**Remote-controlled tracked vehicle kit**

**Who and why**
- Children from 8 up who own our pin-and-beam construction sets and want a build that drives.
- We make the set's pieces ourselves, so new pieces should serve later kits too.

**Play**
- Drives, reverses and turns on the spot from our 2.4 GHz handset (sold separately).
- A cockpit that opens and two toy gun mounts aimed by hand; all stay where they are left.
- Built and taken apart by hand. One joint needs 25 N at most.

**Must fit our system**
- Hole pitch 8 mm; pin holes 4.9 mm with counterbores 6.2 x 0.8 mm.
- Cross axles 4.7 mm across, arms 1.8 mm; trim tube 3.2 mm.
- Charges from our 5 V USB Micro-B cable.

**Targets**
- 50,000 kits a year.
- At most 270 mm long, 175 mm high with the cockpit shut, and 240 mm wide with the guns swung to their widest.
- At most 550 g.
- 0.35 m/s on a hard floor, a 10 degree ramp and a 15 mm door sill.
- 3.7 V supply, 3.7 W, half an hour per charge.
- May be picked up by any part without coming apart.

**Safety and surroundings**
- Indoors, with dust and carpet fluff; no water.
- EN 71-1 and EN 62115.
- A system axle pushed into any system hole must not reach the battery.

**Cost**
- USD 14 ex works, without the handset.

The designer's answer:

## What the floor asks of each track

At the 550 g limit the vehicle weighs 5.4 N. A 10 degree ramp takes 5.4 x sin 10 = 0.94 N, or 0.47 N a track.

Turning on the spot is harder, because the tracks scrub sideways. With friction 0.8, the weight at both ends of the contact and the tracks 134 mm apart, each track must pull 0.8 x 5.4 x (contact length / 2) / 134. Contact length therefore decides the layout.

| Choice | Options | Result |
|---|---|---|
| Ground contact | All four sprockets on the floor, 176 mm | 2.8 N a track to turn; the motors stall at 2.9 N. Rejected |
| | Two low sprockets, 64.5 mm apart | 1.04 N a track. Chosen |
| Steering | One motor and a clutch | Cannot run the tracks against each other. Rejected |
| | One motor per track | Turns both ways on the spot. Chosen |
| Track | One-piece belt | Its length suits one layout only, so later kits cannot use it. Rejected |
| | Hooked links | Any length, built by hand. Chosen |

The raised front sprocket also deals with the sill. Its track clears the floor by 16.9 mm, so a 15 mm sill meets the sloping run behind it. The price is a short footing: the centre of mass must stay between the two low sprockets.

## From a cheap motor to a slow track

A size 130 can motor gives 0.7 mN m running and 2 mN m stalled at 13,000 rpm unloaded. The drive sprocket has 14 notches at 12.1 mm pitch, so its pitch radius is 27.2 mm.

Two gear stages, 10:36 and 10:44, give 15.8:1. At 79 % efficiency that is 0.0088 N m, or 0.32 N a track, under the ramp's 0.47 N. Even stalled, at 0.92 N, it could not turn on the spot. A third stage of 10:36 makes it 57:1.

| Link in the drive | Needed | Given |
|---|---|---|
| Track pull, ramp | 0.47 N plus drag | 0.7 mN m x 57 x 0.7 / 27.2 mm = 1.03 N running |
| Track pull, turning | 1.04 N plus drag | 2.9 N stalled; a turn briefly exceeds the running rating |
| Track hooks | 2.9 N at stall, 5.4 N when lifted by a track, 10.8 N if suddenly | About 30 N, an estimate to be tested |
| Rear axle, vehicle resting on one sprocket | 5.4 N at 15.1 mm from the beam | 82 N mm / 6.8 mm³ = 12 MPa, or 24 MPa if suddenly; acetal yields at about 60 MPa |

At running torque the motor keeps 65 % of its speed. That gives 148 rpm at the sprocket and 148 / 60 x 14 x 12.1 mm = 0.42 m/s.

The gears sit in a closed case, out of the fluff. The two cluster gears turn on 2 mm steel pins and the output gear on its own 7 mm journals. Sprocket axles run straight in the beam holes, 4.7 in 4.9 mm. Ball bearings would suit the load, but the cost aim rules them out at these speeds.

## A track that a child can close

Each track has 42 links. A 2.4 mm bar snaps through a 2.15 mm mouth into two hooks of the next link. Polypropylene stands the repeated bending. There is no tensioner, which saves pieces; the slack hangs in the two sloping lower runs.

Every second link carries a soft pad. Pads are then 24.2 mm apart, so the 64.5 mm footing always has at least two on the floor.

## Joints that hold, and joints that pose

Frames are stacks of beams on snap pins. A short pin's lip stands 0.2 mm over the hole's radius. Cross bores grip an axle by 0.04 mm on the tips of one arm only, so they spring instead of wedging. I expect 15 N to push in a pin and 6 to 20 N for an axle.

The guns and the canopy could click into notches, but that needs more pieces and gives only set angles. They turn instead on acetal pins whose legs press 0.1 mm further out, near the tips. The trim tubes to the gun pods limit their swing to about 5 degrees in and 30 out from where they are set.

## Keeping an axle away from the cell

Half an hour at 3.7 W takes 1.85 Wh. A 500 mAh cell holds 3.7 x 0.5 = 1.85 Wh when new, but only 1.48 Wh when aged to 80 %, which is 24 minutes. The cell therefore has 500 / 0.8 = 625 mAh, or 2.31 Wh, and is 10 mm thick. It lies in the receiver box, whose outside has system holes.

- Under each of the four top holes over the cell is a bar 2 mm wide and 3 mm high, 8 mm down.
- Behind each lower side hole stands a rib.
- The upper side holes lie 2 mm above the cell, and a screw column stands in the way of an axle there.

Each motor has two leads and a keyed plug. They run over the box and enter the motor unit at its rear, where the shells pinch them from 1.3 to 1.0 mm. A pull then stops there and not at the solder.

## Materials and tools

At 50,000 kits the short black pin alone runs to 2.45 million a year, so every plastic piece that we make is injection moulded. To hold cost, one tool serves several colours: the three-hole beam is both a black frame beam and an orange tail beam.

| Pieces | Material | Process and what it asks |
|---|---|---|
| Beams, panels, sprockets, cases | ABS | Moulded; 0.8 degree draft on beams, pockets between holes to avoid thick lumps |
| Pins, bushes | PA6 | Moulded; must spring |
| Axles, pivots | Acetal | Moulded; stiff, low friction |
| First and output gears; pinion and second gear | PA6; acetal | Moulded; each mesh pairs the two plastics |
| Track links | PP | Moulded; slides form the hook seats |
| Pads | TPE | Moulded; soft barbs strip from the core |
| Lenses | PC | Moulded clear |
| Circuit board | FR4 | Two layers, assembled |

Motors, cell, switch, connectors, steel pins, screws, tape and tube are bought.

## Factory first, then the child

The factory closes both motor units and the receiver box with six screws in all, so no loose gears or bare cell reach the child.

The child then:
1. builds the track frames round the box and motor units, and plugs in the motors;
2. adds sprockets and tracks;
3. fits floor, seat, nose, deck, tail and canopy;
4. presses on the gun pods and pushes in the tubes.

For service, a track opens at any hook, and a motor unit unplugs as a whole once its rear axle and the frame on one side are off.

## Check against the brief

| Target | Verdict |
|---|---|
| 270 x 240 x 175 mm | Met: 236 long, about 216 with both pods at their widest, about 153 to the tail knobs |
| 550 g | Specified at 480 g, which is about what the pieces add up to; to be weighed |
| 0.35 m/s | 0.42 m/s calculated; to be tested |
| Ramp, sill, turning | On paper the pull suffices on the ramp (0.47 of 1.03 N) and in a turn (1.04 of 2.9 N stalled), and the front clears a 15 mm sill by 1.9 mm; pull over the sill's edge and balance are still to be worked out; all to be tested, balance above all |
| 3.7 V, 3.7 W, half an hour | On paper a new cell lasts 2.31 / 3.7 = 0.62 hours, and one aged to 80 % 1.85 / 3.7 = 0.5 hours; that leaves nothing to spare, so the half hour is to be tested on an aged cell too, and a larger cell fitted if it falls short |
| 25 N a joint | To be tested |
| Picked up by any part | Not met: one axle at the weak end of its grip holds 6 N, but a sudden lift doubles the weight of 5.4 N to 10.8 N, and the vehicle could drop out of a child's hand. Before release, every joint that can carry the vehicle on one axle must lock with a snap, as the pins do, because a grip tightened by the missing 4.8 N would need up to 24.8 N to push together; that the snap holds 10.8 N and closes with less than 25 N has to be tested |
| Poses stay | To be tested |
| System sizes, USB, 2.4 GHz | Met for holes (4.9 mm), axles (4.7 mm, arms 1.8 mm) and tube (3.2 mm). Not met for pitch in the outer holes of sprockets (8.5 and 16.5 mm from the middle) and toothed discs (9 mm); these, the thin beams and the floor's rear arms also lack counterbores. All must be redrawn; charging and radio link to be tested |
| New pieces for later kits | Links make any length of track; sprockets, motor units and box take system axles or pins |
| Axle kept from the cell | Bars, ribs and screw columns stand in the way; their strength is to be tested |
| Dust and carpet fluff | Gears are enclosed, axles run open in the beams; to be tested |
| EN 71-1, EN 62115 | To be tested |
| 50,000 a year | Moulding suits it; the tools' output is to be tested |
| USD 14 | Not shown: pieces, bought parts and assembly must be costed before release; served by shared tools, plain bearings and no tensioner |

Three risks stay open. The grips depend on moulds tuned to 0.02 mm. The heavy motor units sit behind the footing, so a ramp moves the balance toward the rear low sprocket; the centre of mass must lie ahead of it by over tan 10 = 0.18 of its height above the floor, or weight must move forward. And the resettable fuse may not open on a blocked motor, so the controller measures each motor's current and switches the motor off after 1 s above 0.6 A; this is to be tested with a track held fast. The model does not yet have the snap that the axle joints need: they hold by grip alone. Its shape on axle and bore has still to be worked out, and how a child opens it again by hand.

design.py (build123d, millimetres) builds the pieces and their assembly, and ends with product, the parts list, where each made piece names the folder of its shop programs. Its other words: bodies: what moves as one, the first standing still; joins: how the copies of a body hold; joints: a tree, each at 0 in the pose drawn; stops: copies that meet at the end of a range; loops: pins that close a linkage; couples: gears, screws, belts and cables; rolls: how it runs on the floor; cables: drawn only; order: each copy with the way it comes from, and how far; show: about six seconds of the product at work; along: threaded on before the wire is fixed; yearly: how many are made in a year; spec: the ratings, loads, sizes and flows of such a product; drives: what moves each axis. Part 1 of 3:

FILE: design.py
"""Remote-controlled tracked vehicle, built from a pin-and-beam construction kit."""

import math
from functools import cache

from build123d import *


# ---------------------------------------------------------------- the pin-and-beam system
U = 8  # hole pitch
THICK = 7.8  # a piece of one module, along its holes
WIDE = 7.4  # a beam, across its holes
THIN = 3.8  # a piece of half a module
HOLE, HOLE_LAND = 4.9, 2.4  # pin hole of the system; it is straight this far to each side of its middle
CBORE, CBORE_DEEP = 6.2, 0.8
DRAFT = 0.8
WALL = 1.3
BEAM_WALL, BEAM_RING, BEAM_POCKET, POCKET_DRAFT = 1.15, 7.3, 3.25, 2
GRIP, PLAY = 0.06, 0.06  # a tight and a sliding fit; the kit's moulds are tuned to 0.02
AXLE, AXLE_ARM = 4.7, 1.8  # cross axle of the system
AXLE_GRIP = 0.04  # a cross bore bears only on the tips of one arm and springs oval: an axle slides in with 6 to 20 N
BORE_LAND = 2.6  # a cross bore grips this far to each side of its middle, and then widens
SOCKET_LAND = 3  # in a solid piece it grips only this far from its floor
EYE = 7.7  # a boss round a pin hole that stands free
LEAD_IN = 0.4
PIN, PLUG, PIN_BORE, PIN_COLLAR = HOLE - PLAY, HOLE + GRIP, 3.2, 6
PIN_BARBS = (0.2, 0.45)  # lips of the first and the second module, over the hole; a pin goes in with about 15 N and comes out with about 20
PIN_SLOT, PIN_ROOT = 1.4, 1.5  # the slot, and how far from the collar's middle it ends
BUSH_SLIT, BUSH_FLUTE = 1.1, 1.2
PIVOT_SPRING, BUSH_SPRING = 0.1, 0.2  # each leg of a pivot pin is pressed in further, and a bush is spread, by so much
TUBE = 7.2  # connectors, sleeves and elbows
SOCKET_REACH = 11.9  # from a connector's hub to its mouth
FLUTE = (1.7, 2.35)  # inner corner of the four flutes along a socket
RAIL_BEND, RAIL_AXLE = 22.5, 13
BEAM_BEND = math.degrees(math.atan2(4, 3))
ELBOW_REACH, ELBOW_RADIUS, ELBOW_SOCKET = 11.9, 8, 5.6
KNOB = 9
AXLE_PIN_LONG = 7.5  # the axle end of an axle pin; it leaves room for the gate's scar
STOP, STOP_THICK = 5.9, 1.4  # the collar of a stop axle, which runs in the counterbores of two beams
BLOCK_RIM, BLOCK_WAIST = 0.9, 0.35  # a cross block is sunk between the rims of its flanks
HOLDER_FLUTE, HOLDER_FLUTE_AT, HOLDER_LEAF = 2.4, 5.2, 8.2  # a gun holder: radius of its four flutes, their centres' distance from the bore, width of its leaf

# ---------------------------------------------------------------- tracks
TRACK_Y = 67
LINKS, PITCH = 42, 12.1  # under pull, with the hinges' play taken up
LINK_WIDE, LINK_LONG = 38, 11.6
LINK_BEND = (-1, 60)  # degrees that a hinge allows, outward and inward; a link lifts off a sprocket as far
PLATE_UNDER, PLATE_TOP, RIB_TOP = 2.6, 3.5, 5.2  # heights above the hinge line
RIB = 0.9
BAR, HOOK_SEAT, HOOK_MOUTH, KNUCKLE, HOOK = 2.4, 2.5, 2.15, 4.6, 6.4
HOOK_X = (HOOK_SEAT - BAR - PITCH) / 2  # the seat's middle: the bar lies against its far side
INNER_CHEEK, OUTER_CHEEK, HOOK_SIDES = (3.05, 4.05), (4.25, 5.4), (4.25, 6.5)  # from the track's middle
TONGUE, NOTCH, NOTCH_HALF = 7.9, 3.9, HOOK_SIDES[1] + 0.2  # from the link's middle
BAR_CHEEK = [(0.4, PLATE_UNDER), (2.8, -KNUCKLE / 2), (PITCH / 2, -KNUCKLE / 2), (PITCH / 2, KNUCKLE / 2), (NOTCH, PLATE_UNDER)]  # x, z
HOOK_CHEEK = [(-PITCH / 2, PLATE_UNDER), (-PITCH / 2, -KNUCKLE / 2), (0.4, -KNUCKLE / 2), (2.4, PLATE_UNDER)]
GUSSET_X, GUSSET_THICK, GUSSET = -3.4, 0.8, 2.8
PAD_LONG, PAD_WIDE, PAD_THICK, PAD_SKIN = 24, 7.8, 2, 1
PAD_BARB, PAD_BARB_WIDE, PAD_BARB_HIGH, PAD_CORE = 5.8, 4.4, 1, 2.2
IDLER_TEETH, DRIVE_TEETH = 10, 14
SPROCKET_WIDE, TOOTH_WIDE, TOOTH_OVER, DRUM_UNDER = 13.8, 3.8, 1.4, 4
NOTCH_FLANK = [(-0.5, 1.2), (1.6, 2.2)]  # beyond the pitch circle, and half the width there
SPROCKET_WALL, SPROCKET_WEB, SPROCKET_HUB, AXLE_END = 1, 2, 3, 10.4  # the last three: how far beyond the track's middle
SPROCKET_FILLET, TOOTH_CORE = 0.5, (3.4, 7)  # the last: along and across a tooth
SPROCKET_TUBES = {IDLER_TEETH: 7.4, DRIVE_TEETH: 2.6}  # round the holes, on the inner side
SPROCKET_BORE_Z = (SPROCKET_HUB - SPROCKET_WIDE / 2) / 2
FRONT_AXLE, STOP_Y = 6, 36  # its modules, and where its collar runs
STOP_X = STOP_Y - (TRACK_Y + AXLE_END - FRONT_AXLE * U / 2)
RAIL_Z = -4
FRONT, SECOND, THIRD, REAR = (4, RAIL_Z), (60, -28), (124, -36), (180, RAIL_Z)  # sprocket axles: x, z
CROSS_MEMBER_X, UPRIGHT_X = 68, 92
FIRST_HINGE = {-1: 9.8, 1: 2.6}  # left and right: how far behind the front axle a bare link begins
CLOSING_LINK, STRAIGHT = 2, 6  # the bare link that closes a chain, counted from that one; degrees by which a run may bend at a hinge

# ---------------------------------------------------------------- the shells of the motor units and of the receiver box
CASE_WALL, CASE_CORNER, CASE_EDGE, CASE_FILLET = 1.1, 2.5, 1.5, 0.5
SCREW, SCREW_CLEAR, SCREW_PILOT, SCREW_BOSS, SCREW_WELL = 2.2, 2.5, 1.7, 4.4, 5.2
SCREW_LONG, SCREW_SEAT = 9.5, 3

# ---------------------------------------------------------------- motor unit, about its output axle; the left one is the right one turned over
UNIT_FRONT, UNIT_REAR, UNIT_INNER, UNIT_OUTER, UNIT_HALF = -47.9, 13, 0.1, 35.9, 13
UNIT_SOCKET_X, UNIT_SOCKET, UNIT_HOLE_X = -5 * U, 7.7, U  # a cross socket, its depth, and a pin hole, one module above and below the axle
UNIT_SCREWS, UNIT_LEAD_Y = [(-19, 11), (-0.5, 11)], 4.6
MODULE, SHIFT, BACKLASH = 0.5, 0.35, 0.04
PINION_TEETH, WHEEL_TEETH, OUTPUT_TEETH = 10, 36, 44
RATIO = (WHEEL_TEETH / PINION_TEETH) ** 2 * OUTPUT_TEETH / PINION_TEETH
ROLL_IN, ROLL_IN_Z = 25, 2  # a wheel that is laid in turns so far, about a point so high over the pitch point
SECOND_X = -MODULE * (PINION_TEETH + OUTPUT_TEETH) / 2
FIRST_X = SECOND_X - MODULE * (PINION_TEETH + WHEEL_TEETH) / 2
MOTOR_X = FIRST_X - MODULE * (PINION_TEETH + WHEEL_TEETH) / 2
WHEEL_FACE, PINION_FACE = 3, 4.5
FIRST_Y, SECOND_Y, OUTPUT_Y, GEAR_END_Y = 24.7, 20.7, 21.2, 32.3  # where the teeth begin, and where all hubs end
GEAR_PIN, GEAR_BORE_PLAY, GEAR_PLAY, GEAR_PIN_END = 2, 0.14, 0.2, 35  # the last: where the pins' seats end
FIRST_PIN, SECOND_PIN, PIN_END_PLAY, PIN_SEAT_PLAY = 14, 18, 0.6, 0.04  # an ISO 2338 pin may be 0.5 longer or shorter
GEAR_SLEEVE, OUTPUT_HUB, JOURNAL, JOURNAL_LONG, JOURNAL_END_Y = 3.8, 7.8, 7, 1.7, 35.8
GATE_SUNK = 0.4
OUTPUT_BORE_Z = (GEAR_END_Y + SECOND_Y) / 2 - OUTPUT_Y
BEARING_RIB, SEAT_RIB, SEAT_LEAD_IN = 2, 4.4, 0.3  # a rib's thickness, and its width round a pin
MOTOR_D, MOTOR_FLATS, MOTOR_BODY, MOTOR_CAP = 20.1, 15.1, 25, 5  # size 130 can motor; its end cap is flush with the can
MOTOR_SHAFT, MOTOR_SHAFT_LONG, MOTOR_BOSS, MOTOR_BOSS_HIGH, MOTOR_TAIL, MOTOR_TAIL_HIGH = 2, 5.5, 6.1, 1.6, 10, 2
MOTOR_TABS, MOTOR_TAB_AT = 2.5, 4.2  # the terminals stand on one flat of the cap, this far from its middle
MOTOR_Y, MOTOR_PINION_Y, MOTOR_PINION_FACE, MOTOR_PLAY = 27.2, 29.1, 3.5, 0.1
MOTOR_RPM, MOTOR_TORQUE, MOTOR_STALL, GEAR_EFFICIENCY = 13000, 0.0007, 0.002, 0.7  # N m running, and stalled at 0.9 A
MOTOR_LEAD, CELL_LEAD = 1.3, 1.1
LEAD_PINCH, LEAD_RIB_X = 0.3, -U  # by how much the shells squeeze a motor's leads, at the rear wall and at a rib

# ---------------------------------------------------------------- receiver box, about the middle of its parting
BOX_X, BOX_LONG, BOX_WIDE, BOX_BOTTOM, BOX_TOP = 116, 31.8, 71.8, -20, 15.9
BOX_SEAM, BOX_SLOT_AT, BOX_SLOT = 2.4, (28, 13), (4, 1)  # the seam's distance from the top's edge; y, z and size of the slot beside each port
SIDE_HOLES = [(0, -4), (U, -12)]  # x, z
TOP_HOLES = [(-U, 32), (0, 32), (0, 16), (U, 16)]  # x, y on each side
CELL_HOLES = TOP_HOLES[2:]  # these lie over the cell
GUARD_Z, GUARD_THICK, GUARD_HIGH = BOX_TOP - U, 2, 3  # the bar under each of them: its top, and its section
GUARD_SPAN, GUARD_WINDOW = 5.5, 2.2  # between its legs, where a pin's lips turn, and the width of the window over it
SIDE_GUARD_Y, SIDE_GUARD_Z = 24, -8  # the rib behind each lower side hole, and its top
BOX_SCREW = (4, 23)  # x, y on each side
CELL_X, CELL_WIDE, CELL_LONG, CELL_THICK, TAPE_THICK = 5.4, 18, 35, 10, 0.4
CELL_RIB_LONG, CELL_RIB_HIGH, CELL_PLAY = 20, 5, 0.1  # the rib between cell and board
PORT_Y, PORT_WIDE, PORT_HIGH, PORT_PROUD, PORT_PLAY = 17, 13.6, 13.6, 0.3, 0.1
PORT_WINDOW, PORT_EAR, PORT_BACK = (9.7, 9.3), 0.8, 1.2  # the ears catch behind the box's front
GRIP_WIDE, GRIP_HIGH, GRIP_LONG, GRIP_TAPER, GRIP_CORNER, GRIP_EDGE = 9.4, 9, 6.5, 3, 1.5, 0.8  # the black grip of a motor's plug
POLES, POLES_OFF, POLE, POLE_TAIL, POLE_HOLE = 2.5, 0.525, 0.64, 3.4, 1  # JST XH: pitch, the row's distance from the middle, a pin, its tail, its hole in the board
SOCKET_WIDE, SOCKET_THICK, SOCKET_HIGH, SOCKET_FLOOR = 7.4, 5.75, 7, 2.3  # JST B2B-XH-A
HOUSING_WIDE, HOUSING_THICK, HOUSING_LONG, HOUSING_HEAD = 5.7, 4.1, 7.5, (7.3, 2)  # JST XHP-2; the last: width and length of its flange
PLUG_NOSE = SOCKET_HIGH + PORT_PLAY - SOCKET_FLOOR  # how far a plug stands out of its grip

# The board stands upright behind the ports, with its parts to the front; its x points to the left and its y up
BOARD_LONG, BOARD_HIGH, BOARD_THICK, BOARD_PLAY, BOARD_GAP = 50, 32, 1, 0.1, 0.3  # the last: over the box's floor
BOARD_X, BOARD_Z = -5.6, BOX_BOTTOM + CASE_WALL + BOARD_GAP + BOARD_HIGH / 2  # of its back, and of its middle
GUIDE_HIGH, GUIDE_WIDE, GUIDE_OVER = 6, 4.2, 1.2  # a slotted post takes each corner, and covers so much of it
PORT_SOCKETS = {side: (-side * PORT_Y, PORT_HIGH / 2 - BOARD_Z) for side in (-1, 1)}
CELL_SOCKET = (6.6, -1.6)  # on the back, turned over
SWITCH_X, SWITCH_Y, SWITCH_LONG, SWITCH_DEEP, SWITCH_HIGH = 0, 4.25 - BOARD_HIGH / 2, 9, 3.6, 3.5  # slide switch JS102011SAQN
SWITCH_LEVER, SWITCH_LEVER_LONG, SWITCH_TRAVEL = 1.5, 2, 2
SWITCH_Z = BOARD_THICK + SWITCH_HIGH / 2
SLIDER_WIDE, SLIDER_THICK, SLIDER_HIGH = 5, 3.2, 4.3
SLIDER_FLANGE, SLIDER_PLATE, SLIDER_PRONG = 11, 1.2, 1.1
USB_X, USB_Z, LAMP_X = 18.5, BOARD_THICK + 1.2, -7.5  # USB Micro-B socket
FLOOR_WINDOWS = [(USB_X, USB_Z, 8.6, 3.6), (LAMP_X, USB_Z, 1.6, 2), (SWITCH_X, SWITCH_Z, SLIDER_WIDE + SWITCH_TRAVEL + 0.4, SLIDER_THICK + 0.3)]  # socket, lamp, slider: the board's x and z, width, height
PORT_DEEP = BOARD_X - BOARD_THICK - SOCKET_HIGH + BOX_LONG / 2 + PORT_PROUD  # from a rim's face to its socket's mouth

# ---------------------------------------------------------------- fuselage
DECK_X, DECK_Z, DECK_LONG = 108, 52, 84
DECK_TOP_HOLES, DECK_SOCKETS, DECK_SIDE_HOLES = (8, 24), (16, 32), (16, 24, 32)  # from the middle, both ways
DECK_END_SOCKET = 6.2
NECK_Z, NECK_FRONT = 44, 44
ARM_X, FIN_X = 132, 116
CANOPY_HINGE, ROOF_SLOPE = (60, DECK_Z), 8
SILL_X, SILL_Y, SILL_Z, SILL_ROLL = 76, 24, 36, 22
FLOOR_X, FLOOR_TOP, FLOOR_WALL, FLOOR_FILLET = 52, 7.9, 1.3, 0.6
FLOOR_OUTLINE = [(56, 28.2), (40, 28.2), (14, 19.5), (7, 12)]  # x, y of one half
FLOOR_KNEE, FLOOR_DROP = 40, 4.6
FLOOR_BOSS, FLOOR_ARM_HOLE = (44, 24, 12), 6
FLOOR_BOSS_MIDDLE = FLOOR_TOP + (U - FLOOR_WALL) / 2
LUG, STIFFENER, KEEL_Z = 2.6, 2, 0.4
SEAT_FOOT, SEAT_CREASE, SEAT_LEAN = (21, 13), (41, 12.5), 15  # x, z in the hull; degrees
SEAT_WIDE, SEAT_WALL, SEAT_RIM, BACK_LONG, CUSHION_LONG = 23.4, 1.3, 2, 26.5, 15
NOSE_AT, NOSE_LEAN = (-8.3, 16.8), 35  # the cross piece under the canopy's bow
FAIRING_SIDE = [(0, 3.7), (0, -11.7), (27, -11.2), (15.5, 3.3)]  # x, y
FAIRING_THICK = [(0, 7.4), (8, 7), (13, 4), (27, 2)]  # x, thickness
FAIRING_FLUTES, FAIRING_FLUTE = [(2, 11, -2.9), (2, 17, -5.1)], 1  # from x, to x, y; their width
FIN_OUTLINE = [(4.5, -3.9), (-5, -3.9), (-8, 0), (-22, 0), (-23, -3.2), (-43.5, -3.2), (-28.5, 16.8), (-8, 16.8), (4.5, 11)]  # from its inner hole
FIN_FLAT, FIN_RADIUS, FIN_FALL, FIN_WALL, FIN_EDGE = -1, 26, 52, 1.3, 0.6
FIN_FIELD, FIN_SEAM = [(-38, -0.8), (-29.5, -0.8), (-24, 13.5), (-27.3, 13.5)], [(-28.5, -4), (-20, 18)]  # a sunk field inside the rim, and the seam behind it
FIN_SUNK, FIN_LIP = 0.3, 2.2  # how deep both lie, and how thick the rim is at the front edge
WING_OUTLINE = [(-3.7, 4.2), (-8.5, 4.2), (4.5, 38.5), (17, 38.5), (15.5, 21), (11.7, 14), (11.7, 0.1), (-3.7, 0.1)]  # from its front socket
WING_WALL, WING_BOSS, WING_BOSS_LONG = 1.5, (7, 20, -1.7), 6

# ---------------------------------------------------------------- pods: u rearward from the face, v across, w up
POD_Z, POD_PIVOT = 52, 36
POD_YAW = {-1: 29, 1: 20}  # left and right, outward
POD_UPRIGHT_ROWS, POD_CROSS_ROWS = (12, POD_PIVOT, 60), (20, 52)
SHELL_LONG, SHELL_HOLES = 55.8, 16
BARREL_V, BARREL_W, ARMOUR_U, ARMOUR_V = 4, 32, 52, 28
ARMOUR_LONG, ARMOUR_WALL, ARMOUR_RIM, ARMOUR_SHOULDER = 23.8, 1.3, 3, 3
ARMOUR_PULL, ARMOUR_DRAFT, ARMOUR_POCKET, ARMOUR_TAB = 45, 0.6, 28, 6.5  # the mould's pull and draft in degrees; the pocket's width across it, a tab's length along it
ARMOUR_EYES = [(BARREL_V, BARREL_W), (ARMOUR_V, 0)]
ARMOUR_NOTCHES = [[(BARREL_V, BARREL_W + EYE / 2), (13.5, 34.3), (17.5, 37.3), (BARREL_V, 40)], [(ARMOUR_V + EYE / 2, 0), (36, 0), (34, 9.2), (31, 5.2)]]
ARMOUR_TOP, ARMOUR_SIDE = [(8.5, 35.9), (23.2, 34.6)], [(28.8, 21), (32.2, 3.6)]  # v, w of its outside
LENS, LENS_HIGH, LENS_WALL, LENS_W, LENS_U = 15.6, 4.2, 1.4, 12, 5
LENS_STUD, LENS_STUDS_AT = 4.4, 5.2
DISC_MODULE, DISC_TEETH, DISC_FACE = 1, 36, 6
HOSE, HOSE_RISE, HOSE_GRIP = 3.2, 6, 5  # 3.2 mm tube of the system
HOSE_BEND, HOSE_LOOP = 11.5, 17  # its bends, and how far it loops out behind a pod

X, Y, Z = Vector(1, 0, 0), Vector(0, 1, 0), Vector(0, 0, 1)
SIDES = (-1, 1)
FROM_FLOOR = (Align.CENTER, Align.CENTER, Align.MIN)
FROM_TOP = (Align.CENTER, Align.CENTER, Align.MAX)


def span(modules):
    """Length of a piece that fills so many modules."""
    return modules * U - (U - THICK)


def polar(length, angle):
    return length * math.cos(math.radians(angle)), length * math.sin(math.radians(angle))


def lean(high):
    """By how much a drafted wall leans over that height."""
    return abs(high) * math.tan(math.radians(DRAFT))


def toward(point, way):
    """A workplane whose z points that way, square to a main axis or in the xy plane."""
    way = Vector(way)
    return Plane(Vector(point), x_dir=X if abs(way.Z) > 0.9 else Z, z_dir=way)


# ================================================================ shared features
@cache
def cross_section(size, arm, short=0.0):
    """The arm along y is shorter by short."""
    with BuildSketch() as cross:
        for long, angle in ((size, 0), (size - short, 90)):
            with BuildSketch():
                Rectangle(2 * size, arm, rotation=angle)
                Circle(long / 2, mode=Mode.INTERSECT)
        fillet([v for v in cross.vertices() if math.hypot(v.X, v.Y) < arm], 0.4)
    return cross.sketch


def bore_section(wider=0.0):
    """Clear of the axle but for two tips."""
    return cross_section(AXLE + PLAY + wider, AXLE_ARM + PLAY + wider, PLAY + AXLE_GRIP)


@cache
def pin_hole(deep=THICK):
    """A pin hole with both counterbores, about the origin along z: a straight land in the middle, and draft beyond it."""
    half, floor = deep / 2, deep / 2 - CBORE_DEEP
    with BuildPart() as hole:
        with BuildSketch(Plane.XZ):
            Polygon((0, 0), (HOLE / 2, 0), (HOLE / 2, HOLE_LAND), (HOLE / 2 + 2 * lean(floor - HOLE_LAND), floor), (CBORE / 2 - 3 * lean(CBORE_DEEP), floor),
                    (CBORE / 2, half), (CBORE / 2, half + CBORE_DEEP), (0, half + CBORE_DEEP), align=None)
            mirror(about=Plane.XZ)
        revolve(axis=Axis.Z)
    return hole.part


@cache
def drafted_hole(deep):
    """A pin hole that widens from z = 0 up."""
    with BuildPart() as hole:
        Cone(HOLE / 2, HOLE / 2 + lean(deep), deep, align=FROM_FLOOR)
    return hole.part


@cache
def cross_bore(deep):
    """A bore that grips a cross axle, about the origin along z."""
    with BuildPart() as bore:
        extrude(bore_section(), deep / 2, both=True)
    return bore.part


@cache
def clear_bore(deep):
    """One that only guides it."""
    with BuildPart() as bore:
        extrude(cross_section(AXLE + PLAY, AXLE_ARM + PLAY), deep / 2, both=True)
    return bore.part


@cache
def cross_socket(deep):
    """A blind one in a solid piece, its mouth at the origin."""
    with BuildPart() as socket:
        add(cross_bore(2 * deep))
        add(clear_bore(2 * (deep - SOCKET_LAND)))
    return socket.part


@cache
def flared_bore(deep=THICK):
    """A gripping bore where the mould's halves form it."""
    with BuildPart() as bore:
        extrude(bore_section(), BORE_LAND)
        for z, wider in ((BORE_LAND, 0), (deep / 2, 4 * lean(deep / 2 - BORE_LAND))):
            with BuildSketch(Plane.XY.offset(z)):
                add(bore_section(wider))
        loft(ruled=True)
        mirror(about=Plane.XY)
    return bore.part


@cache
def hub(d=WIDE, long=THICK):
    """A round boss along z, drafted from its middle."""
    with BuildPart() as boss:
        Cone(d / 2, d / 2 - 1.6 * lean(long / 2), long / 2, align=FROM_FLOOR)
        mirror(about=Plane.XY)
    return boss.part


@cache
def pin_shank(cells, spring=0.0):
    """One side of a pin, from z = 0 up: two legs that rub in the hole, with a snap lip at the end of every module, ramped both ways. With spring, they are pressed further in, but only near their tips."""
    r, band, end, rubs = PIN / 2, PLUG / 2 + spring, cells * U - 0.1, 0.4 if spring else 1.8
    with BuildPart() as shank:
        for k, barb in enumerate(PIN_BARBS[:cells]):
            lip, catch, top = HOLE / 2 + barb + spring, (k + 1) * U - 0.1 - CBORE_DEEP, min((k + 1) * U, end)
            with BuildPart():
                with BuildSketch(Plane.XZ):
                    Polygon((0, k * U), (r, k * U), (r, catch - rubs - 0.6), (band, catch - rubs), (band, catch), (lip + 0.02, catch + 0.25), (lip + 0.02, catch + 0.3),
                            (r - 0.1 * (top == end), top), (0, top), align=None)
                revolve(axis=Axis.Z)
                with BuildSketch():  # the lip runs out toward the slot, so that it passes the hole when the legs close
                    SlotOverall(2 * lip, HOLE - 0.02, rotation=90)
                extrude(amount=end, mode=Mode.INTERSECT)
        with BuildSketch(Plane.YZ):
            with Locations((0, end)):
                SlotOverall(2 * (end - PIN_ROOT), PIN_SLOT, rotation=90)
        extrude(amount=PIN_COLLAR, both=True, mode=Mode.SUBTRACT)
    return shank.part


@cache
def axle_shank(long):
    """A cross axle from z = 0 up, with a lead-in at its tip."""
    with BuildPart() as shank:
        extrude(cross_section(AXLE, AXLE_ARM), long)
        with BuildSketch(Plane.XZ):
            Polygon((AXLE / 2 - LEAD_IN, long), (AXLE / 2 + LEAD_IN, long - 3 * LEAD_IN), (AXLE / 2 + LEAD_IN, long), align=None)
        revolve(axis=Axis.Z, mode=Mode.SUBTRACT)
    return shank.part


def drafted_rib(y, thick, root, tip):
    """A long rib along x, thick at z = root, that narrows toward z = tip."""
    narrow = thick / 2 - lean(tip - root)
    with BuildPart() as rib:
        with BuildSketch(Plane.YZ):
            Polygon((y - thick / 2, root), (y + thick / 2, root), (y + narrow, tip), (y - narrow, tip), align=None)
        extrude(amount=10 * U, both=True)
    return rib.part


def gear_section(module, teeth, shift=0.0, addendum=1.0, phase=0.0):
    """Involute teeth of 20 degrees; phase 0 puts a tooth on +x, 0.5 a gap."""
    pressure, pitch_r = math.radians(20), module * teeth / 2
    base, tip, root = pitch_r * math.cos(pressure), pitch_r + module * (addendum + shift), pitch_r - module * (1.25 - shift)
    thickness = module * (math.pi / 2 + 2 * shift * math.tan(pressure)) - BACKLASH

    def half_angle(r):
        slope = math.acos(min(base / r, 1))
        return math.degrees(thickness / 2 / pitch_r + math.tan(pressure) - pressure - math.tan(slope) + slope)

    start = max(root, base)
    radii = [start, (start + tip) / 2, tip]
    with BuildSketch() as section:
        with BuildLine():
            for k in range(teeth):
                middle = (k + phase) * 360 / teeth
                rising = [polar(r, middle - half_angle(r)) for r in radii]
                falling = [polar(r, middle + half_angle(r)) for r in radii[::-1]]
                ThreePointArc(*rising)
                Line(rising[-1], falling[0])
                ThreePointArc(*falling)
                after = middle + 360 / teeth - half_angle(start)
                floor = [polar(root, middle + half_angle(start)), polar(root, after)] if root < base else []
                Polyline(falling[-1], *floor, polar(start, after))
        make_face()
    return section.sketch


# ================================================================ beams: holes along z, first hole at the origin
@cache
def beam_pockets():
    """A pocket from each side, between two holes."""
    ring = BEAM_RING / 2
    with BuildPart() as pockets:
        with BuildSketch(toward((0, 0, THICK / 2), -Z)):
            Rectangle(U / 2, WIDE - 2 * BEAM_WALL)
        extrude(amount=BEAM_POCKET, taper=POCKET_DRAFT)
        with Locations((-U / 2, 0, THICK / 2), (U / 2, 0, THICK / 2)):
            Cone(ring + BEAM_POCKET * math.tan(math.radians(POCKET_DRAFT)), ring, BEAM_POCKET, align=FROM_TOP, mode=Mode.SUBTRACT)
        mirror(about=Plane.XY)
    return pockets.part


def beam(legs, crosses=(), thick=THICK):
    """legs: (steps, direction in degrees) from hole to hole. crosses: the holes that take an axle."""
    holes, middles, bars = [Vector()], [], []
    for steps, angle in legs:
        step = Vector(polar(U, angle))
        bars.append((Location(holes[-1] + step * steps / 2, angle), steps * U))
        for _ in range(steps):
            middles.append(Location(holes[-1] + step / 2, angle))
            holes.append(holes[-1] + step)
    with BuildPart() as part:
        with BuildSketch():
            for place, long in bars:
                with Locations(place):
                    SlotCenterToCenter(long, WIDE)
        extrude(amount=thick / 2, both=True, taper=DRAFT)
        if thick == THICK:
            with Locations(*middles):
                add(beam_pockets(), mode=Mode.SUBTRACT)
        for k, place in enumerate(holes):
            with Locations(place):
                if thick == THICK:
                    add(flared_bore() if k in crosses else pin_hole(), mode=Mode.SUBTRACT)
                elif k in crosses:
                    add(cross_bore(thick), mode=Mode.SUBTRACT)
                else:
                    Cylinder(HOLE / 2, thick, mode=Mode.SUBTRACT)
    return part.part


def make_beam(holes):
    return beam([(holes - 1, 0)])


def make_l_beam():
    """3 x 5; the long leg lies along x."""
    return beam([(4, 0), (2, 90)])


def make_bent_beam(first, second):
    return beam([(first - 1, 0), (second - 1, BEAM_BEND)])


def make_link_beam():
    """A pin hole at the origin and a cross bore beside it."""
    return beam([(1, 0)], crosses=[1])


def make_thin_beam():
    return beam([(3, 0)], crosses=[0, 3], thick=THIN)


def make_stub_beam():
    """Three holes, and an axle that points along -x."""
    with BuildPart() as part:
        add(make_beam(3))
        with Locations(toward((-THICK / 2, 0, 0), X)):
            Cylinder(CBORE / 2, 1, align=FROM_FLOOR)
        with Locations(toward((-THICK / 2, 0, 0), -X)):
            add(axle_shank(U))
    return part.part


def make_flip_beam(holes):
    """Holes along z and along y by turns."""
    flat = [(k * U, 0, 0) for k in range(0, holes, 2)]
    turned = [toward((k * U, 0, 0), Y) for k in range(1, holes, 2)]
    with BuildPart() as part:
        Box((holes - 1) * U, 5.6, 5.6, align=(Align.MIN, Align.CENTER, Align.CENTER))
        with Locations(*flat):
            add(hub())
        with Locations(*turned):
            Cylinder(WIDE / 2, THICK)
        with Locations(*flat, *turned):
            add(pin_hole(), mode=Mode.SUBTRACT)
    return part.part


def make_cross_block(second):
    """A cross bore along y at the origin, between flat flanks; beside it, along z, a hole for a "pin" or an "axle"."""
    rim, waist = THICK / 2 - BLOCK_RIM, THICK / 2 - BLOCK_RIM - BLOCK_WAIST
    with BuildPart() as part:
        for y, wide in ((0, WIDE - 2 * BLOCK_WAIST), (waist, WIDE - 2 * BLOCK_WAIST), (rim, WIDE), (THICK / 2, WIDE)):
            with BuildSketch(Plane.XZ.offset(y)):
                with Locations((U, 0)):
                    SlotCenterToCenter(2 * U, wide)
        loft(ruled=True)
        mirror(about=Plane.XZ)
        with BuildSketch():
            SlotCenterToCenter(2 * U, THICK)
        extrude(amount=THICK / 2, both=True, taper=DRAFT, mode=Mode.INTERSECT)
        with Locations((U, 0, 0)):
            add(hub())
            add(pin_hole() if second == "pin" else flared_bore(), mode=Mode.SUBTRACT)
        with Locations(toward((0, 0, 0), Y)):
            add(cross_bore(THICK), mode=Mode.SUBTRACT)
    return part.part


def make_strut():
    with BuildPart() as part:
        with Locations((U, 0, 0)):
            Box(2 * U, 4.2, 5.6)
        with Locations((0, 0, 0), (2 * U, 0, 0)):
            add(hub())
            add(flared_bore(), mode=Mode.SUBTRACT)
    return part.part


def make_ring():
    with BuildPart() as part:
        add(hub())
        add(pin_hole(), mode=Mode.SUBTRACT)
    return part.part


def make_bush(long=THICK):
    """A clip, slit toward +x, that springs onto a cross axle."""
    with BuildPart() as part:
        add(hub(WIDE, long))
        chamfer([rim for rim in part.edges().filter_by(GeomType.CIRCLE) if abs(rim.center().Z) > 1], 0.3)
        land = min(BORE_LAND, long / 2 - LEAD_IN)
        with BuildPart(mode=Mode.SUBTRACT):
            for z, wider in ((0, 0), (land, 0), (long / 2, 0.3)):
                with BuildSketch(Plane.XY.offset(z)):
                    add(cross_section(AXLE - BUSH_SPRING + wider, AXLE_ARM + wider))
            loft(ruled=True)
            with BuildSketch():
                with Locations((WIDE / 2, 0)):
                    Rectangle(WIDE, BUSH_SLIT)
            extrude(amount=long / 2, taper=-2 * DRAFT)
            with Locations((0, 0, RIB / 2)):  # flutes leave a wall that can spring
                with PolarLocations(U / 2, 4, 45):
                    Cone(BUSH_FLUTE, BUSH_FLUTE + 2 * lean(long / 2), long / 2, align=FROM_FLOOR)
            mirror(about=Plane.XY)
    return part.part


# ================================================================ pins, axles and connectors: along x
def make_pin(cells=1, spring=0.0):
    """The collar is at the origin; a long pin has two modules toward +x."""
    with BuildPart() as part:
        with Locations(toward((0, 0, 0), -X)):
            add(pin_shank(1, spring))
        with Locations(toward((0, 0, 0), X)):
            add(pin_shank(cells, spring))
            Cylinder(PIN_COLLAR / 2, 2 * CBORE_DEEP)
            Cylinder(PIN_BORE / 2, 4 * U, mode=Mode.SUBTRACT)
    return part.part


def make_pod_pivot():
    """A spacer of one module, with a pivot pin at each end."""
    with BuildPart() as part:
        with Locations(toward((-U / 2, 0, 0), -X), toward((U / 2, 0, 0), X)):
            add(pin_shank(1, PIVOT_SPRING))
        with Locations(toward((0, 0, 0), X)):
            Cylinder(WIDE / 2, THICK)
            Cylinder(PIN_COLLAR / 2, U + 2 * CBORE_DEEP)
            Cylinder(PIN_BORE / 2, 4 * U, mode=Mode.SUBTRACT)
    return part.part


def make_axle_pin():
    """The axle end points to +x."""
    with BuildPart() as part:
        with Locations(toward((0, 0, 0), X)):
            add(axle_shank(AXLE_PIN_LONG))
        with Locations(toward((0, 0, 0), -X)):
            add(pin_shank(1))
            Cylinder(PIN_COLLAR / 2, CBORE_DEEP, align=FROM_FLOOR)
        with Locations(toward((-WALL, 0, 0), -X)):
            Cylinder(PIN_BORE / 2, U, align=FROM_FLOOR, mode=Mode.SUBTRACT)
    return part.part


def make_axle(modules):
    with BuildPart() as part:
        with Locations(toward((0, 0, 0), X), toward((0, 0, 0), -X)):
            add(axle_shank(span(modules) / 2))
    return part.part


def make_stop_axle():
    """An axle with a collar near its end toward -x."""
    with BuildPart() as part:
        add(make_axle(FRONT_AXLE))
        with Locations(toward((STOP_X, 0, 0), X)):
            Cylinder(STOP / 2, STOP_THICK)
    return part.part


def make_eye(end, neck=0):
    """A hub with a pin hole along z, and a "pin" or an "axle" toward +x."""
    root = U / 2 + neck
    with BuildPart() as part:
        add(hub())
        with Locations(toward((0, 0, 0), X)):
            Cylinder(TUBE / 2 - 0.2, root - 0.1, align=FROM_FLOOR)
        with Locations(toward((root - 0.1, 0, 0), X)):
            if end == "pin":
                Cylinder(PIN_COLLAR / 2, CBORE_DEEP + 0.1, align=FROM_FLOOR)
            else:
                add(axle_shank(U))
        if end == "pin":
            with Locations(toward((root, 0, 0), X)):
                add(pin_shank(1))
            with Locations(toward((U / 2, 0, 0), X)):
                Cylinder(PIN_BORE / 2, 2 * U, align=FROM_FLOOR, mode=Mode.SUBTRACT)
        add(pin_hole(), mode=Mode.SUBTRACT)
    return part.part


def fluted_limb():
    """One limb of a connector, from z = 0 up."""
    with BuildPart() as limb:
        Cylinder(TUBE / 2, SOCKET_REACH, align=FROM_FLOOR)
        with BuildSketch(Plane.XY.offset(SOCKET_REACH)):
            with GridLocations(2 * FLUTE[1] + TUBE, 2 * FLUTE[0] + TUBE, 2, 2):
                Rectangle(TUBE, TUBE)
        extrude(amount=0.8 - U, mode=Mode.SUBTRACT)
    return limb.part


def make_connector(*ways):
    """A hub with a pin hole along z, and an axle socket toward each way."""
    with BuildPart() as part:
        add(hub())
        for way in ways:
            with Locations(toward((0, 0, 0), way)):
                add(fluted_limb())
            with Locations(toward(way * SOCKET_REACH, way)):
                add(cross_bore(2 * U - 0.2), mode=Mode.SUBTRACT)
        add(pin_hole(), mode=Mode.SUBTRACT)
    return part.part


BENT_WAY = Vector(polar(1, 180 - RAIL_BEND))
BENT_POCKET = (-7.3, 1.9, 3.6, 2.2)  # x, y of its floor, length, width


def make_bent_connector(end):
    """A socket toward +x, and a slanted limb that ends in a "pin" or an "axle"."""
    x, y, long, wide = BENT_POCKET
    with BuildPart() as part:
        add(hub())
        with Locations(toward((0, 0, 0), X), toward((0, 0, 0), BENT_WAY)):
            add(fluted_limb())
        with Locations(toward(BENT_WAY * SOCKET_REACH, BENT_WAY)):
            if end == "pin":
                Cylinder(PIN_COLLAR / 2 - 0.2, CBORE_DEEP, align=FROM_FLOOR)
                with Locations((0, 0, 0.1)):
                    add(pin_shank(1))
            else:
                add(axle_shank(RAIL_AXLE))
        with BuildSketch(toward((x, y, 0), Y)):  # cored from inside the bend
            RectangleRounded(wide, long, 0.6)
        extrude(amount=U, taper=-DRAFT, mode=Mode.SUBTRACT)
        with Locations(toward(X * SOCKET_REACH, X)):
            add(cross_bore(2 * U - 0.2), mode=Mode.SUBTRACT)
        add(pin_hole(), mode=Mode.SUBTRACT)
    return part.part


def make_sleeve(modules, waves=0):
    with BuildPart() as part:
        with BuildSketch():
            with Locations((0, TUBE / 4)):
                Rectangle(span(modules), TUBE / 2)
            if waves:
                with Locations((0, TUBE / 2 + 3.65)):
                    with GridLocations(3.8, 0, waves, 1):
                        Circle(4, mode=Mode.SUBTRACT)
        revolve(axis=Axis.X)
        with Locations(toward((0, 0, 0), X)):
            add(cross_bore(span(modules)), mode=Mode.SUBTRACT)
    return part.part


def make_knob():
    with BuildPart() as part:
        with BuildSketch() as side:
            with Locations((0, KNOB / 4)):
                Rectangle(THICK, KNOB / 2)
            fillet(side.vertices().group_by(Axis.Y)[-1], 0.6)
            with Locations((0, KNOB / 2)):
                Circle(0.8, mode=Mode.SUBTRACT)
        revolve(axis=Axis.X)
        with Locations(toward((THICK / 2, 0, 0), X), toward((-THICK / 2, 0, 0), X)):
            Cylinder(CBORE / 2, 2 * CBORE_DEEP, mode=Mode.SUBTRACT)
        with Locations(toward((0, 0, 0), X)):
            add(cross_bore(THICK), mode=Mode.SUBTRACT)
    return part.part


def make_elbow():
    """Its two axes meet at the origin; the mouths face +x and +y."""
    with BuildPart() as part:
        with BuildLine() as path:
            FilletPolyline((ELBOW_REACH, 0), (0, 0), (0, ELBOW_REACH), radius=ELBOW_RADIUS)
        with BuildSketch(Plane.YZ.offset(ELBOW_REACH)):
            Circle(TUBE / 2)
        sweep(path=path.line)
        with Locations(toward((ELBOW_REACH, 0, 0), X), toward((0, ELBOW_REACH, 0), Y)):
            add(cross_bore(2 * ELBOW_SOCKET), mode=Mode.SUBTRACT)
        with BuildSketch(Plane.XY.offset(1.2)):  # cored from below
            SlotArc(CenterArc((ELBOW_RADIUS, ELBOW_RADIUS), ELBOW_RADIUS, 214, 22, mode=Mode.PRIVATE), 2.6)
        extrude(amount=-TUBE, taper=-DRAFT, mode=Mode.SUBTRACT)
    return part.part


def make_gun_holder():
    """A fluted sleeve of two modules along x, on a leaf of half a module; the leaves of two holders lie side by side on one pin."""
    face = (U / 2 - THIN) / 2
    with BuildPart() as part:
        with BuildSketch(Plane.YZ):
            Circle(WIDE / 2)
            with PolarLocations(HOLDER_FLUTE_AT, 4, 45):
                Circle(HOLDER_FLUTE, mode=Mode.SUBTRACT)
        extrude(amount=span(2) / 2, both=True)
        with BuildSketch(Plane.XY.offset(face)):  # leaf
            with Locations((0, U)):
                RectangleRounded(span(2), HOLDER_LEAF, 1.5)
        extrude(amount=THIN, taper=DRAFT)
        with Locations((0, U / 2, face)):
            Box(U + 2, U / 2, THIN / 2, align=FROM_FLOOR)
        with Locations(*[(way * U / 2, U, face) for way in SIDES]):
            Cylinder(HOLE / 2, 2 * THIN, mode=Mode.SUBTRACT)
            Cylinder(CBORE / 2, 2 * CBORE_DEEP, mode=Mode.SUBTRACT)
        with Locations(toward((0, 0, 0), X)):
            add(cross_bore(span(2)), mode=Mode.SUBTRACT)
    return part.part


# ================================================================ track
def make_track_link():
    """x along the track, z outward; the hinge axes lie at z = 0, the hooks toward -x."""
    half, edge = LINK_LONG / 2, LINK_WIDE / 2
    with BuildPart() as part:
        with BuildSketch(Plane.YZ):
            Polygon((-edge, PLATE_UNDER), (edge, PLATE_UNDER), (edge, PLATE_TOP), (edge - 1.2, RIB_TOP), (1.2 - edge, RIB_TOP), (-edge, PLATE_TOP), align=None)
        extrude(amount=half, both=True)
        chamfer(part.edges().group_by(Axis.Z)[-1].filter_by(Axis.Y), 0.3)
        for wide, top in ((HOOK_SIDES[1], PLATE_TOP + 0.4), (OUTER_CHEEK[1], RIB_TOP - 0.3)):  # tongue, with a shoulder over each hook
            with Locations((-TONGUE, 0, PLATE_UNDER)):
                Box(TONGUE - half + RIB, 2 * wide, top - PLATE_UNDER, align=(Align.MIN, Align.CENTER, Align.MIN))
        with Locations((NOTCH, 0, 0)):  # notch for the next link's tongue and hooks
            Box(U, 2 * NOTCH_HALF, 4 * RIB_TOP, align=(Align.MIN, Align.CENTER, Align.CENTER), mode=Mode.SUBTRACT)
        with BuildSketch(Plane.XY.offset(PLATE_TOP)):  # pockets between the ribs
            with GridLocations(half - RIB / 2, 2 * 12.4, 2, 2):
                Rectangle(half - 1.5 * RIB, 9.6)
            with Locations((1, 0)):
                Rectangle(U, 2 * NOTCH_HALF - 1)
            with Locations((0, U), (0, -U)):
                Circle(CBORE / 2 + RIB, mode=Mode.SUBTRACT)
            with Locations((-TONGUE, 0)):
                Rectangle(TONGUE - NOTCH, 2 * OUTER_CHEEK[1] - 2 * RIB, align=(Align.MIN, Align.CENTER))
        extrude(amount=RIB_TOP, mode=Mode.SUBTRACT)
        with BuildSketch(Plane.XZ, mode=Mode.PRIVATE) as bar_cheek:
            with Locations((PITCH / 2, 0)):
                Circle(KNUCKLE / 2)
            Polygon(*BAR_CHEEK, align=None)
        with BuildSketch(Plane.XZ, mode=Mode.PRIVATE) as hook_cheek:
            Polygon(*HOOK_CHEEK, align=None)
        with BuildSketch(Plane.XZ, mode=Mode.PRIVATE) as hook:  # the two bear about 30 N of pull
            with Locations((-PITCH / 2, 0)):
                Circle(HOOK / 2)
                Rectangle(HOOK / 2, PLATE_UNDER, align=Align.MIN)
            Rectangle(3 * U, 2 * PLATE_UNDER, mode=Mode.INTERSECT)
        cheeks = [extrude(outline.sketch, U, both=True, mode=Mode.PRIVATE) for outline in (bar_cheek, hook_cheek, hook)]
        bridge = cheeks[0] & cheeks[1], (INNER_CHEEK[1] - 0.5, OUTER_CHEEK[0] + 0.5)
        for cheek, (inner, outer) in (*zip(cheeks, (INNER_CHEEK, OUTER_CHEEK, HOOK_SIDES)), bridge):
            for side in SIDES:
                add(cheek & drafted_rib(side * (inner + outer) / 2, outer - inner, PLATE_UNDER, -KNUCKLE))
        with BuildSketch(Plane.YZ.offset(GUSSET_X)):  # gussets beside the holes
            Polygon((OUTER_CHEEK[1], PLATE_UNDER), (OUTER_CHEEK[1], PLATE_UNDER - GUSSET), (NOTCH_HALF, PLATE_UNDER - GUSSET), (NOTCH_HALF + GUSSET, PLATE_UNDER), align=None)
            mirror(about=Plane.YZ)
        extrude(amount=GUSSET_THICK / 2, both=True)
        with Locations(toward((PITCH / 2, 0, 0), Y)):
            Cylinder(BAR / 2, 2 * HOOK_SIDES[1])
        with BuildSketch(Plane.XZ):  # the hooks open inward
            with Locations((HOOK_X, 0)):
                Circle(HOOK_SEAT / 2)
                Polygon((-HOOK_MOUTH / 2, 0), (-HOOK_MOUTH / 2, -1.1), (-1.7, -HOOK / 2), (1.7, -HOOK / 2), (HOOK_MOUTH / 2, -1.1), (HOOK_MOUTH / 2, 0), align=None)
        extrude(amount=U, both=True, mode=Mode.SUBTRACT)
        with Locations((0, U, RIB_TOP), (0, -U, RIB_TOP)):
            Cylinder(HOLE / 2, 2 * (RIB_TOP - PLATE_UNDER), mode=Mode.SUBTRACT)
            Cylinder(CBORE / 2, 2 * CBORE_DEEP, mode=Mode.SUBTRACT)
    return part.part


def make_track_pad():
    """Its underside lies on z = 0."""
    with BuildPart() as part:
        with BuildSketch():
            SlotOverall(PAD_LONG, PAD_WIDE, rotation=90)
        extrude(amount=PAD_THICK)
        chamfer(part.edges().group_by(Axis.Z)[-1], 0.8)
        with Locations((0, U, 0), (0, -U, 0)):
            Cylinder(PLUG / 2, RIB_TOP - PLATE_UNDER, align=FROM_TOP)
        with BuildSketch(toward((0, 0, PLATE_UNDER - RIB_TOP), -Z)):  # barbs behind the link's plate
            with Locations((0, U), (0, -U)):
                SlotOverall(PAD_BARB, PAD_BARB_WIDE)
        extrude(amount=PAD_BARB_HIGH, taper=26)
        with Locations((0, U, PAD_THICK - PAD_SKIN), (0, -U, PAD_THICK - PAD_SKIN)):
            Cylinder(PAD_CORE / 2, U, align=FROM_TOP, mode=Mode.SUBTRACT)
        with BuildSketch():
            RectangleRounded(PAD_WIDE - 2.6, 2 * U - PLUG - 2, 1)
        extrude(amount=PAD_THICK - PAD_SKIN, mode=Mode.SUBTRACT)
    return part.part


def pitch_radius(teeth):
    return PITCH / 2 / math.sin(math.pi / teeth)

@cache
def tooth_core():
    """The pocket behind a tooth, from the ring's back up."""
    with BuildPart() as core:
        with BuildSketch(Plane.XY.offset(-TOOTH_WIDE / 2)):
            RectangleRounded(*TOOTH_CORE, 0.9)
        extrude(amount=TOOTH_WIDE - SPROCKET_WALL, taper=DRAFT)
        fillet(core.faces().sort_by(Axis.Z)[-1].edges(), SPROCKET_FILLET)
    return core.part


def make_sprocket(teeth):
    """About z, the dished side up, a notch on +x."""
    r, half, ring, slope = pitch_radius(teeth), SPROCKET_WIDE / 2, TOOTH_WIDE / 2, lean(SPROCKET_WIDE / 2)
    drum, tip, under = r - DRUM_UNDER, r + TOOTH_OVER, SPROCKET_WEB - SPROCKET_WALL
    inside = drum - SPROCKET_WALL - slope
    corners = [(BEAM_RING / 2 + 0.05, under), (inside - 0.03, under), (drum, -ring), (drum, ring), (inside, SPROCKET_WEB)]
    with BuildPart() as part:
        with BuildSketch(Plane.XZ) as section:
            Polygon((0, -half), (BEAM_RING / 2 - slope, -half), *corners[:2], (inside + slope, -half), (drum - slope, -half), corners[2], (tip, -ring), (tip, ring), corners[3],
                    (drum - slope, half), (inside + slope, half), corners[4], (WIDE / 2, SPROCKET_WEB), (WIDE / 2, SPROCKET_HUB), (0, SPROCKET_HUB), align=None)
            fillet([section.vertices().sort_by_distance(corner)[0] for corner in (*corners, (tip, ring))], SPROCKET_FILLET)
        revolve(axis=Axis.Z)
        with BuildSketch():
            with PolarLocations(r, teeth):
                Circle(BAR / 2 + 0.1)
                Polygon(*[(x, -y) for x, y in NOTCH_FLANK], *NOTCH_FLANK[::-1], align=None)
        extrude(amount=half, both=True, mode=Mode.SUBTRACT)
        with PolarLocations(r - TOOTH_CORE[0] / 2 + 0.15, teeth, 180 / teeth):
            add(tooth_core(), mode=Mode.SUBTRACT)
        with BuildSketch(Plane.XY.offset(SPROCKET_WEB)):  # bead round the holes
            Circle(U + 4.8)
            Circle(U + 3.6, mode=Mode.SUBTRACT)
        extrude(amount=0.5)
        holes = PolarLocations(U + 0.5, 4).locations + (PolarLocations(2 * U + 0.5, 4, 45).locations if teeth == DRIVE_TEETH else [])
        with BuildSketch(Plane.XY.offset(under)):
            with Locations(*holes):
                Circle(TUBE / 2)
        extrude(amount=-SPROCKET_TUBES[teeth], taper=0.5)
        with Locations(*[place * toward((0, 0, SPROCKET_WEB), -Z) for place in holes]):
            add(drafted_hole(SPROCKET_WEB + half), mode=Mode.SUBTRACT)
        with Locations((0, 0, SPROCKET_BORE_Z)):
            add(flared_bore(SPROCKET_WIDE), mode=Mode.SUBTRACT)
    return part.part


# ================================================================ panels
PANEL_EDGE, PANEL_TOP, PANEL_SKIN, PANEL_SOCKET = THICK / 2, WIDE / 2, 1.2, 8.3
PANEL_ROW = (2 * U, -U)  # the far row of holes: y, z
PANEL_WINDOW, PANEL_WINDOW_DEEP, PANEL_END_HOLE = [(12.3, -4), (16.8, -4), (14.9, -1.7), (12.3, 0)], 4.6, 5.8
PANEL_LEDGE = PANEL_ROW[1] + THICK / 2


@cache
def panel_section(inset=0.0):
    """Across a curved panel, in y and z; with an inset, the room under its skin."""
    y, z = PANEL_ROW
    with BuildSketch(Plane.YZ) as section:
        with Locations((PANEL_EDGE, z)):
            Ellipse(y + WIDE / 2 - PANEL_EDGE - inset, PANEL_TOP - z - inset)
            Rectangle(3 * U, 3 * U, align=(Align.MIN, Align.MIN), mode=Mode.INTERSECT)
        if inset:
            far = y + WIDE / 2 - inset
            Polygon((PANEL_EDGE, z), (PANEL_EDGE, z - U), (far + 0.15, z - U), (far, z), align=None)
        else:
            with Locations((y, z)):
                Circle(WIDE / 2)
            Polygon((0, z - U), (y - WIDE / 2, z - U), (y - WIDE / 2, z), (y - WIDE / 2 - 0.1, z + 2), (y - WIDE / 2 - WALL - 0.5, -PANEL_TOP - 0.6), (y - WIDE / 2 - WALL - 0.6, -PANEL_TOP), (0, -PANEL_TOP), align=None, mode=Mode.SUBTRACT)
            with Locations((1, 0)):
                RectangleRounded(THICK + 2, WIDE, 2.2)
    return section.sketch


def panel_core(section, start, end, near):
    """A room of that section under a panel's skin, from x = start to end and from y = near on, with draft."""
    with BuildPart() as core:
        extrude(Pos(X=start - U) * section, end - start + 2 * U, X)
        with BuildSketch(Plane.XY.offset(PANEL_ROW[1] - U)):
            with Locations((start, near)):
                Rectangle(end - start, 3 * U, align=Align.MIN)
        extrude(amount=3 * U, taper=DRAFT, mode=Mode.INTERSECT)
    return core.part


def curved_panel(long, rooms):
    """A skin from a near row of holes on the x axis down to a far row. rooms: x ranges in which the far row is only skin."""
    y, z = PANEL_ROW
    end = long / 2
    with BuildPart() as part:
        extrude(panel_section(), end, both=True)
        with BuildSketch(Plane.YZ) as channel:  # between the two rows
            add(Plane.YZ.to_local_coords(panel_section(PANEL_SKIN)))
            with Locations(((PANEL_EDGE + y - WIDE / 2 - WALL) / 2 + 0.1, z - U)):
                Trapezoid(y - WIDE / 2 - WALL - PANEL_EDGE, 3 * U, 90 - DRAFT, align=(Align.CENTER, Align.MIN), mode=Mode.INTERSECT)
            fillet(channel.vertices().sort_by(Axis.Y)[-2:], PANEL_SKIN / 2)
        add(panel_core(channel.sketch, WALL - end - 0.15, end - WALL + 0.15, 0), mode=Mode.SUBTRACT)
        for a, b in rooms:
            add(panel_core(panel_section(PANEL_SKIN), a, b, U), mode=Mode.SUBTRACT)
        for way in SIDES:
            with Locations(toward((way * end, y, z), way * X)):
                Cylinder(HOLE / 2, 2 * PANEL_END_HOLE, mode=Mode.SUBTRACT)
                Cylinder(CBORE / 2, 2 * CBORE_DEEP, mode=Mode.SUBTRACT)
            with BuildSketch(Plane.YZ.offset(way * end)):
                Polygon(*PANEL_WINDOW, align=None)
            extrude(amount=-way * PANEL_WINDOW_DEEP, mode=Mode.SUBTRACT)
    return part.part


def make_deck_panel():
    y, z = PANEL_ROW
    first, last = DECK_SIDE_HOLES[0] - U / 2, DECK_SIDE_HOLES[-1] + U / 2
    with BuildPart() as part:
        add(curved_panel(DECK_LONG, [(WALL - first, first - WALL)]))
        for way in SIDES:
            with BuildSketch(Plane.XY.offset(PANEL_LEDGE)):  # ledge for three holes
                with Locations((way * (first + last) / 2, y + 2.3)):
                    Rectangle(last - first, 1.5 * U)
            extrude(amount=U + 1, taper=-DRAFT, mode=Mode.SUBTRACT)
            with Locations(*[(way * x, y, z) for x in DECK_SIDE_HOLES]):
                add(pin_hole(), mode=Mode.SUBTRACT)
            with Locations(*[(way * x, 0, 0) for x in DECK_TOP_HOLES]):
                add(pin_hole(), mode=Mode.SUBTRACT)
            with Locations(*[toward((way * x, -PANEL_EDGE, 0), Y) for x in DECK_SOCKETS]):
                add(cross_socket(PANEL_SOCKET), mode=Mode.SUBTRACT)
            with Locations(toward((way * DECK_LONG / 2, 0, 0), X)):
                add(cross_socket(DECK_END_SOCKET), mode=Mode.SUBTRACT)
        with Locations(toward((0, -PANEL_EDGE, 0), Y)):
            add(cross_socket(PANEL_SOCKET), mode=Mode.SUBTRACT)
    return part.part


def make_pod_shell():
    y, z = PANEL_ROW
    boss = WIDE / 2 + WALL
    with BuildPart() as part:
        add(curved_panel(SHELL_LONG, [(boss - SHELL_HOLES, SHELL_HOLES - boss)]))
        for way in SIDES:
            with BuildSketch(Plane.XY.offset(PANEL_LEDGE)):  # scoop round the pin hole
                with Locations((way * SHELL_HOLES, y + 2)):
                    SlotCenterToCenter(4, WIDE, rotation=90)
            extrude(amount=U + 1, taper=-DRAFT, mode=Mode.SUBTRACT)
            with Locations((way * SHELL_HOLES, y, z)):
                add(pin_hole(), mode=Mode.SUBTRACT)
            with Locations(toward((way * SHELL_HOLES, -PANEL_EDGE, 0), Y)):
                add(cross_socket(PANEL_SOCKET), mode=Mode.SUBTRACT)
            with Locations(toward((way * SHELL_LONG / 2, 0, 0), X)):
                Cylinder(HOLE / 2, 2 * PANEL_END_HOLE, mode=Mode.SUBTRACT)
                Cylinder(CBORE / 2, 2 * CBORE_DEEP, mode=Mode.SUBTRACT)
        with BuildSketch(Plane.XY.offset(PANEL_TOP - WALL)):
            with Locations((0, 1.2)):
                RectangleRounded(2 * SHELL_HOLES - WIDE, U - 1, 0.8)
        extrude(amount=-U, taper=-DRAFT, mode=Mode.SUBTRACT)
    return part.part


@cache
def armour_section(deep):
    """The armour's outside, and what lies to this depth under it."""
    (a, b), (c, d) = [Vector(p) for p in ARMOUR_TOP], [Vector(p) for p in ARMOUR_SIDE]
    down, inward = Vector(0, -deep), Vector(-deep, 0)
    with BuildSketch() as section:
        with BuildLine():
            Polyline(b, a, a + down, b + down + inward * 0.7)
            ThreePointArc(b + down + inward * 0.7, c + inward, d + inward)
            Line(d + inward, d)
            ThreePointArc(d, c, b)
        make_face()
        fillet(section.vertices().sort_by_distance(b)[0], ARMOUR_SHOULDER)
    return section.sketch


def make_armour():
    """Drawn in the pod's v and w; z runs along the pod. Its pocket and tabs lie along the mould's slanted pull."""
    r, pull = EYE / 2, Vector(polar(1, ARMOUR_PULL))
    crown, outside = polar(r, ARMOUR_PULL)[1], toward(pull * (Vector(ARMOUR_TOP[1]).dot(pull) + 1), -pull)
    with BuildPart() as part:
        extrude(armour_section(ARMOUR_RIM), ARMOUR_LONG / 2, dir=Z)
        with BuildSketch(outside):  # draft on the ends
            Rectangle(ARMOUR_LONG, 8 * U)
        extrude(amount=3 * U, taper=ARMOUR_DRAFT, mode=Mode.INTERSECT)
        with BuildPart(mode=Mode.SUBTRACT):  # hollow between the rims
            with BuildSketch(outside):
                with Locations((0, -1)):
                    Rectangle(ARMOUR_LONG - 2 * ARMOUR_WALL, ARMOUR_POCKET)
            extrude(amount=3 * U, taper=-ARMOUR_DRAFT)
            extrude(armour_section(ARMOUR_WALL), ARMOUR_LONG, both=True, mode=Mode.SUBTRACT)
            extrude(armour_section(2 * ARMOUR_RIM), ARMOUR_LONG, both=True, mode=Mode.INTERSECT)
        with BuildSketch():  # tabs
            for eye, way in zip(ARMOUR_EYES, (1, -1)):
                with Locations(Location(eye, ARMOUR_PULL)):
                    Circle(r)
                    Polygon(*[(0, -way * r), (ARMOUR_TAB, -way * (r + 2 * lean(ARMOUR_TAB))), (ARMOUR_TAB, way * crown), (crown, way * crown)][::way], align=None)
        extrude(amount=THICK / 2)
        with BuildSketch():  # each lies in a notch of the skin
            for notch in ARMOUR_NOTCHES:
                Polygon(*notch, align=None)
        extrude(amount=THICK / 2, dir=Z, mode=Mode.SUBTRACT)
        mirror(about=Plane.XY)
        with Locations(*ARMOUR_EYES):
            add(pin_hole(), mode=Mode.SUBTRACT)
    return part.part


def make_pod_frame():
    """x rearward from the pod's face."""
    half = span(3) / 2
    with BuildPart() as part:
        with BuildSketch(Plane.YZ):  # front row
            SlotCenterToCenter(2 * U, WIDE)
        extrude(amount=THICK)
        with BuildSketch(Plane.YZ):
            with GridLocations(U, 0, 2, 1):
                Rectangle(U / 2, WIDE - 2 * BEAM_WALL)
            with GridLocations(U, 0, 3, 1):
                Circle(U / 2 + 0.05, mode=Mode.SUBTRACT)
        extrude(amount=CBORE_DEEP, mode=Mode.SUBTRACT)
        with Locations(*[Location((u, -U, 0), 90) for u in POD_UPRIGHT_ROWS]):
            add(make_beam(3))
        with Locations((U + 0.2, 0, 0)):
            Box(1.6, 2 * U, 3)
        for way in SIDES:  # side walls and cross holes
            with Locations(*[((a + b) / 2, way * (half - WALL / 2 - 0.2), 0) for a, b in zip(POD_UPRIGHT_ROWS, POD_UPRIGHT_ROWS[1:])]):
                Box(POD_PIVOT - POD_UPRIGHT_ROWS[0] - 4, WALL, 5.6)
            with Locations(*[toward((u, way * half, 0), -way * Y) for u in POD_CROSS_ROWS]):
                Cylinder(U / 2, THICK - CBORE_DEEP, align=FROM_FLOOR)
                Cylinder(HOLE / 2, THICK, align=FROM_FLOOR, mode=Mode.SUBTRACT)
                Cylinder(CBORE / 2, 2 * CBORE_DEEP, mode=Mode.SUBTRACT)
        with Locations(*[toward((0, v, 0), X) for v in (-U, 0, U)]):
            Cylinder(HOLE / 2, 2 * (THICK - WALL), mode=Mode.SUBTRACT)
            Cylinder(CBORE / 2, 2 * CBORE_DEEP, mode=Mode.SUBTRACT)
    return part.part


def make_lens():
    """A dome above z = 0 with four dimpled studs, and a stem below."""
    r, stem, rim, roof = LENS / 2, 2 * U - LENS_U - 0.2, 0.8, LENS_HIGH - LENS_WALL - 0.1
    tip, foot, root = (PLUG / 2 + lean(1) * (z + stem / 2 - 0.4) for z in (0.3 - stem, 0, roof))  # radii of the tapered stem
    with BuildPart() as part:
        with BuildSketch(Plane.XZ):
            with BuildLine():
                Polyline((1, LENS_HIGH), (0, LENS_HIGH), (0, 0), (r, 0), (r, rim))
                TangentArc((1, LENS_HIGH), (r, rim), tangent=(1, 0))
            make_face()
        revolve(axis=Axis.Z)
        with PolarLocations(LENS_STUDS_AT, 4, 45):
            Cone(LENS_STUD / 2, LENS_STUD / 2 - lean(LENS_HIGH), LENS_HIGH, align=FROM_FLOOR)
        with BuildSketch(Plane.XZ):
            with BuildLine():
                Polyline((r - LENS_WALL, 0.3), (r - LENS_WALL, 0), (foot, 0), (root, roof))
                TangentArc((root, roof), (r - LENS_WALL, 0.3), tangent=(1, -0.2))
            make_face()
        revolve(axis=Axis.Z, mode=Mode.SUBTRACT)
        with BuildSketch(Plane.XZ):  # stem
            Polygon((0, 0), (0, -stem), (tip - 0.2, -stem), (tip, 0.3 - stem), (foot, 0), align=None)
        revolve(axis=Axis.Z)
        with Locations((0, 0, LENS_HIGH - LENS_WALL)):
            Cone(1.1, 1.1 - lean(LENS), LENS, align=FROM_TOP, mode=Mode.SUBTRACT)
        with Locations((0, 0, LENS_HIGH)):
            with PolarLocations(LENS_STUDS_AT, 4, 45):
                Cylinder(1.2, 0.5, align=FROM_TOP, mode=Mode.SUBTRACT)
    return part.part
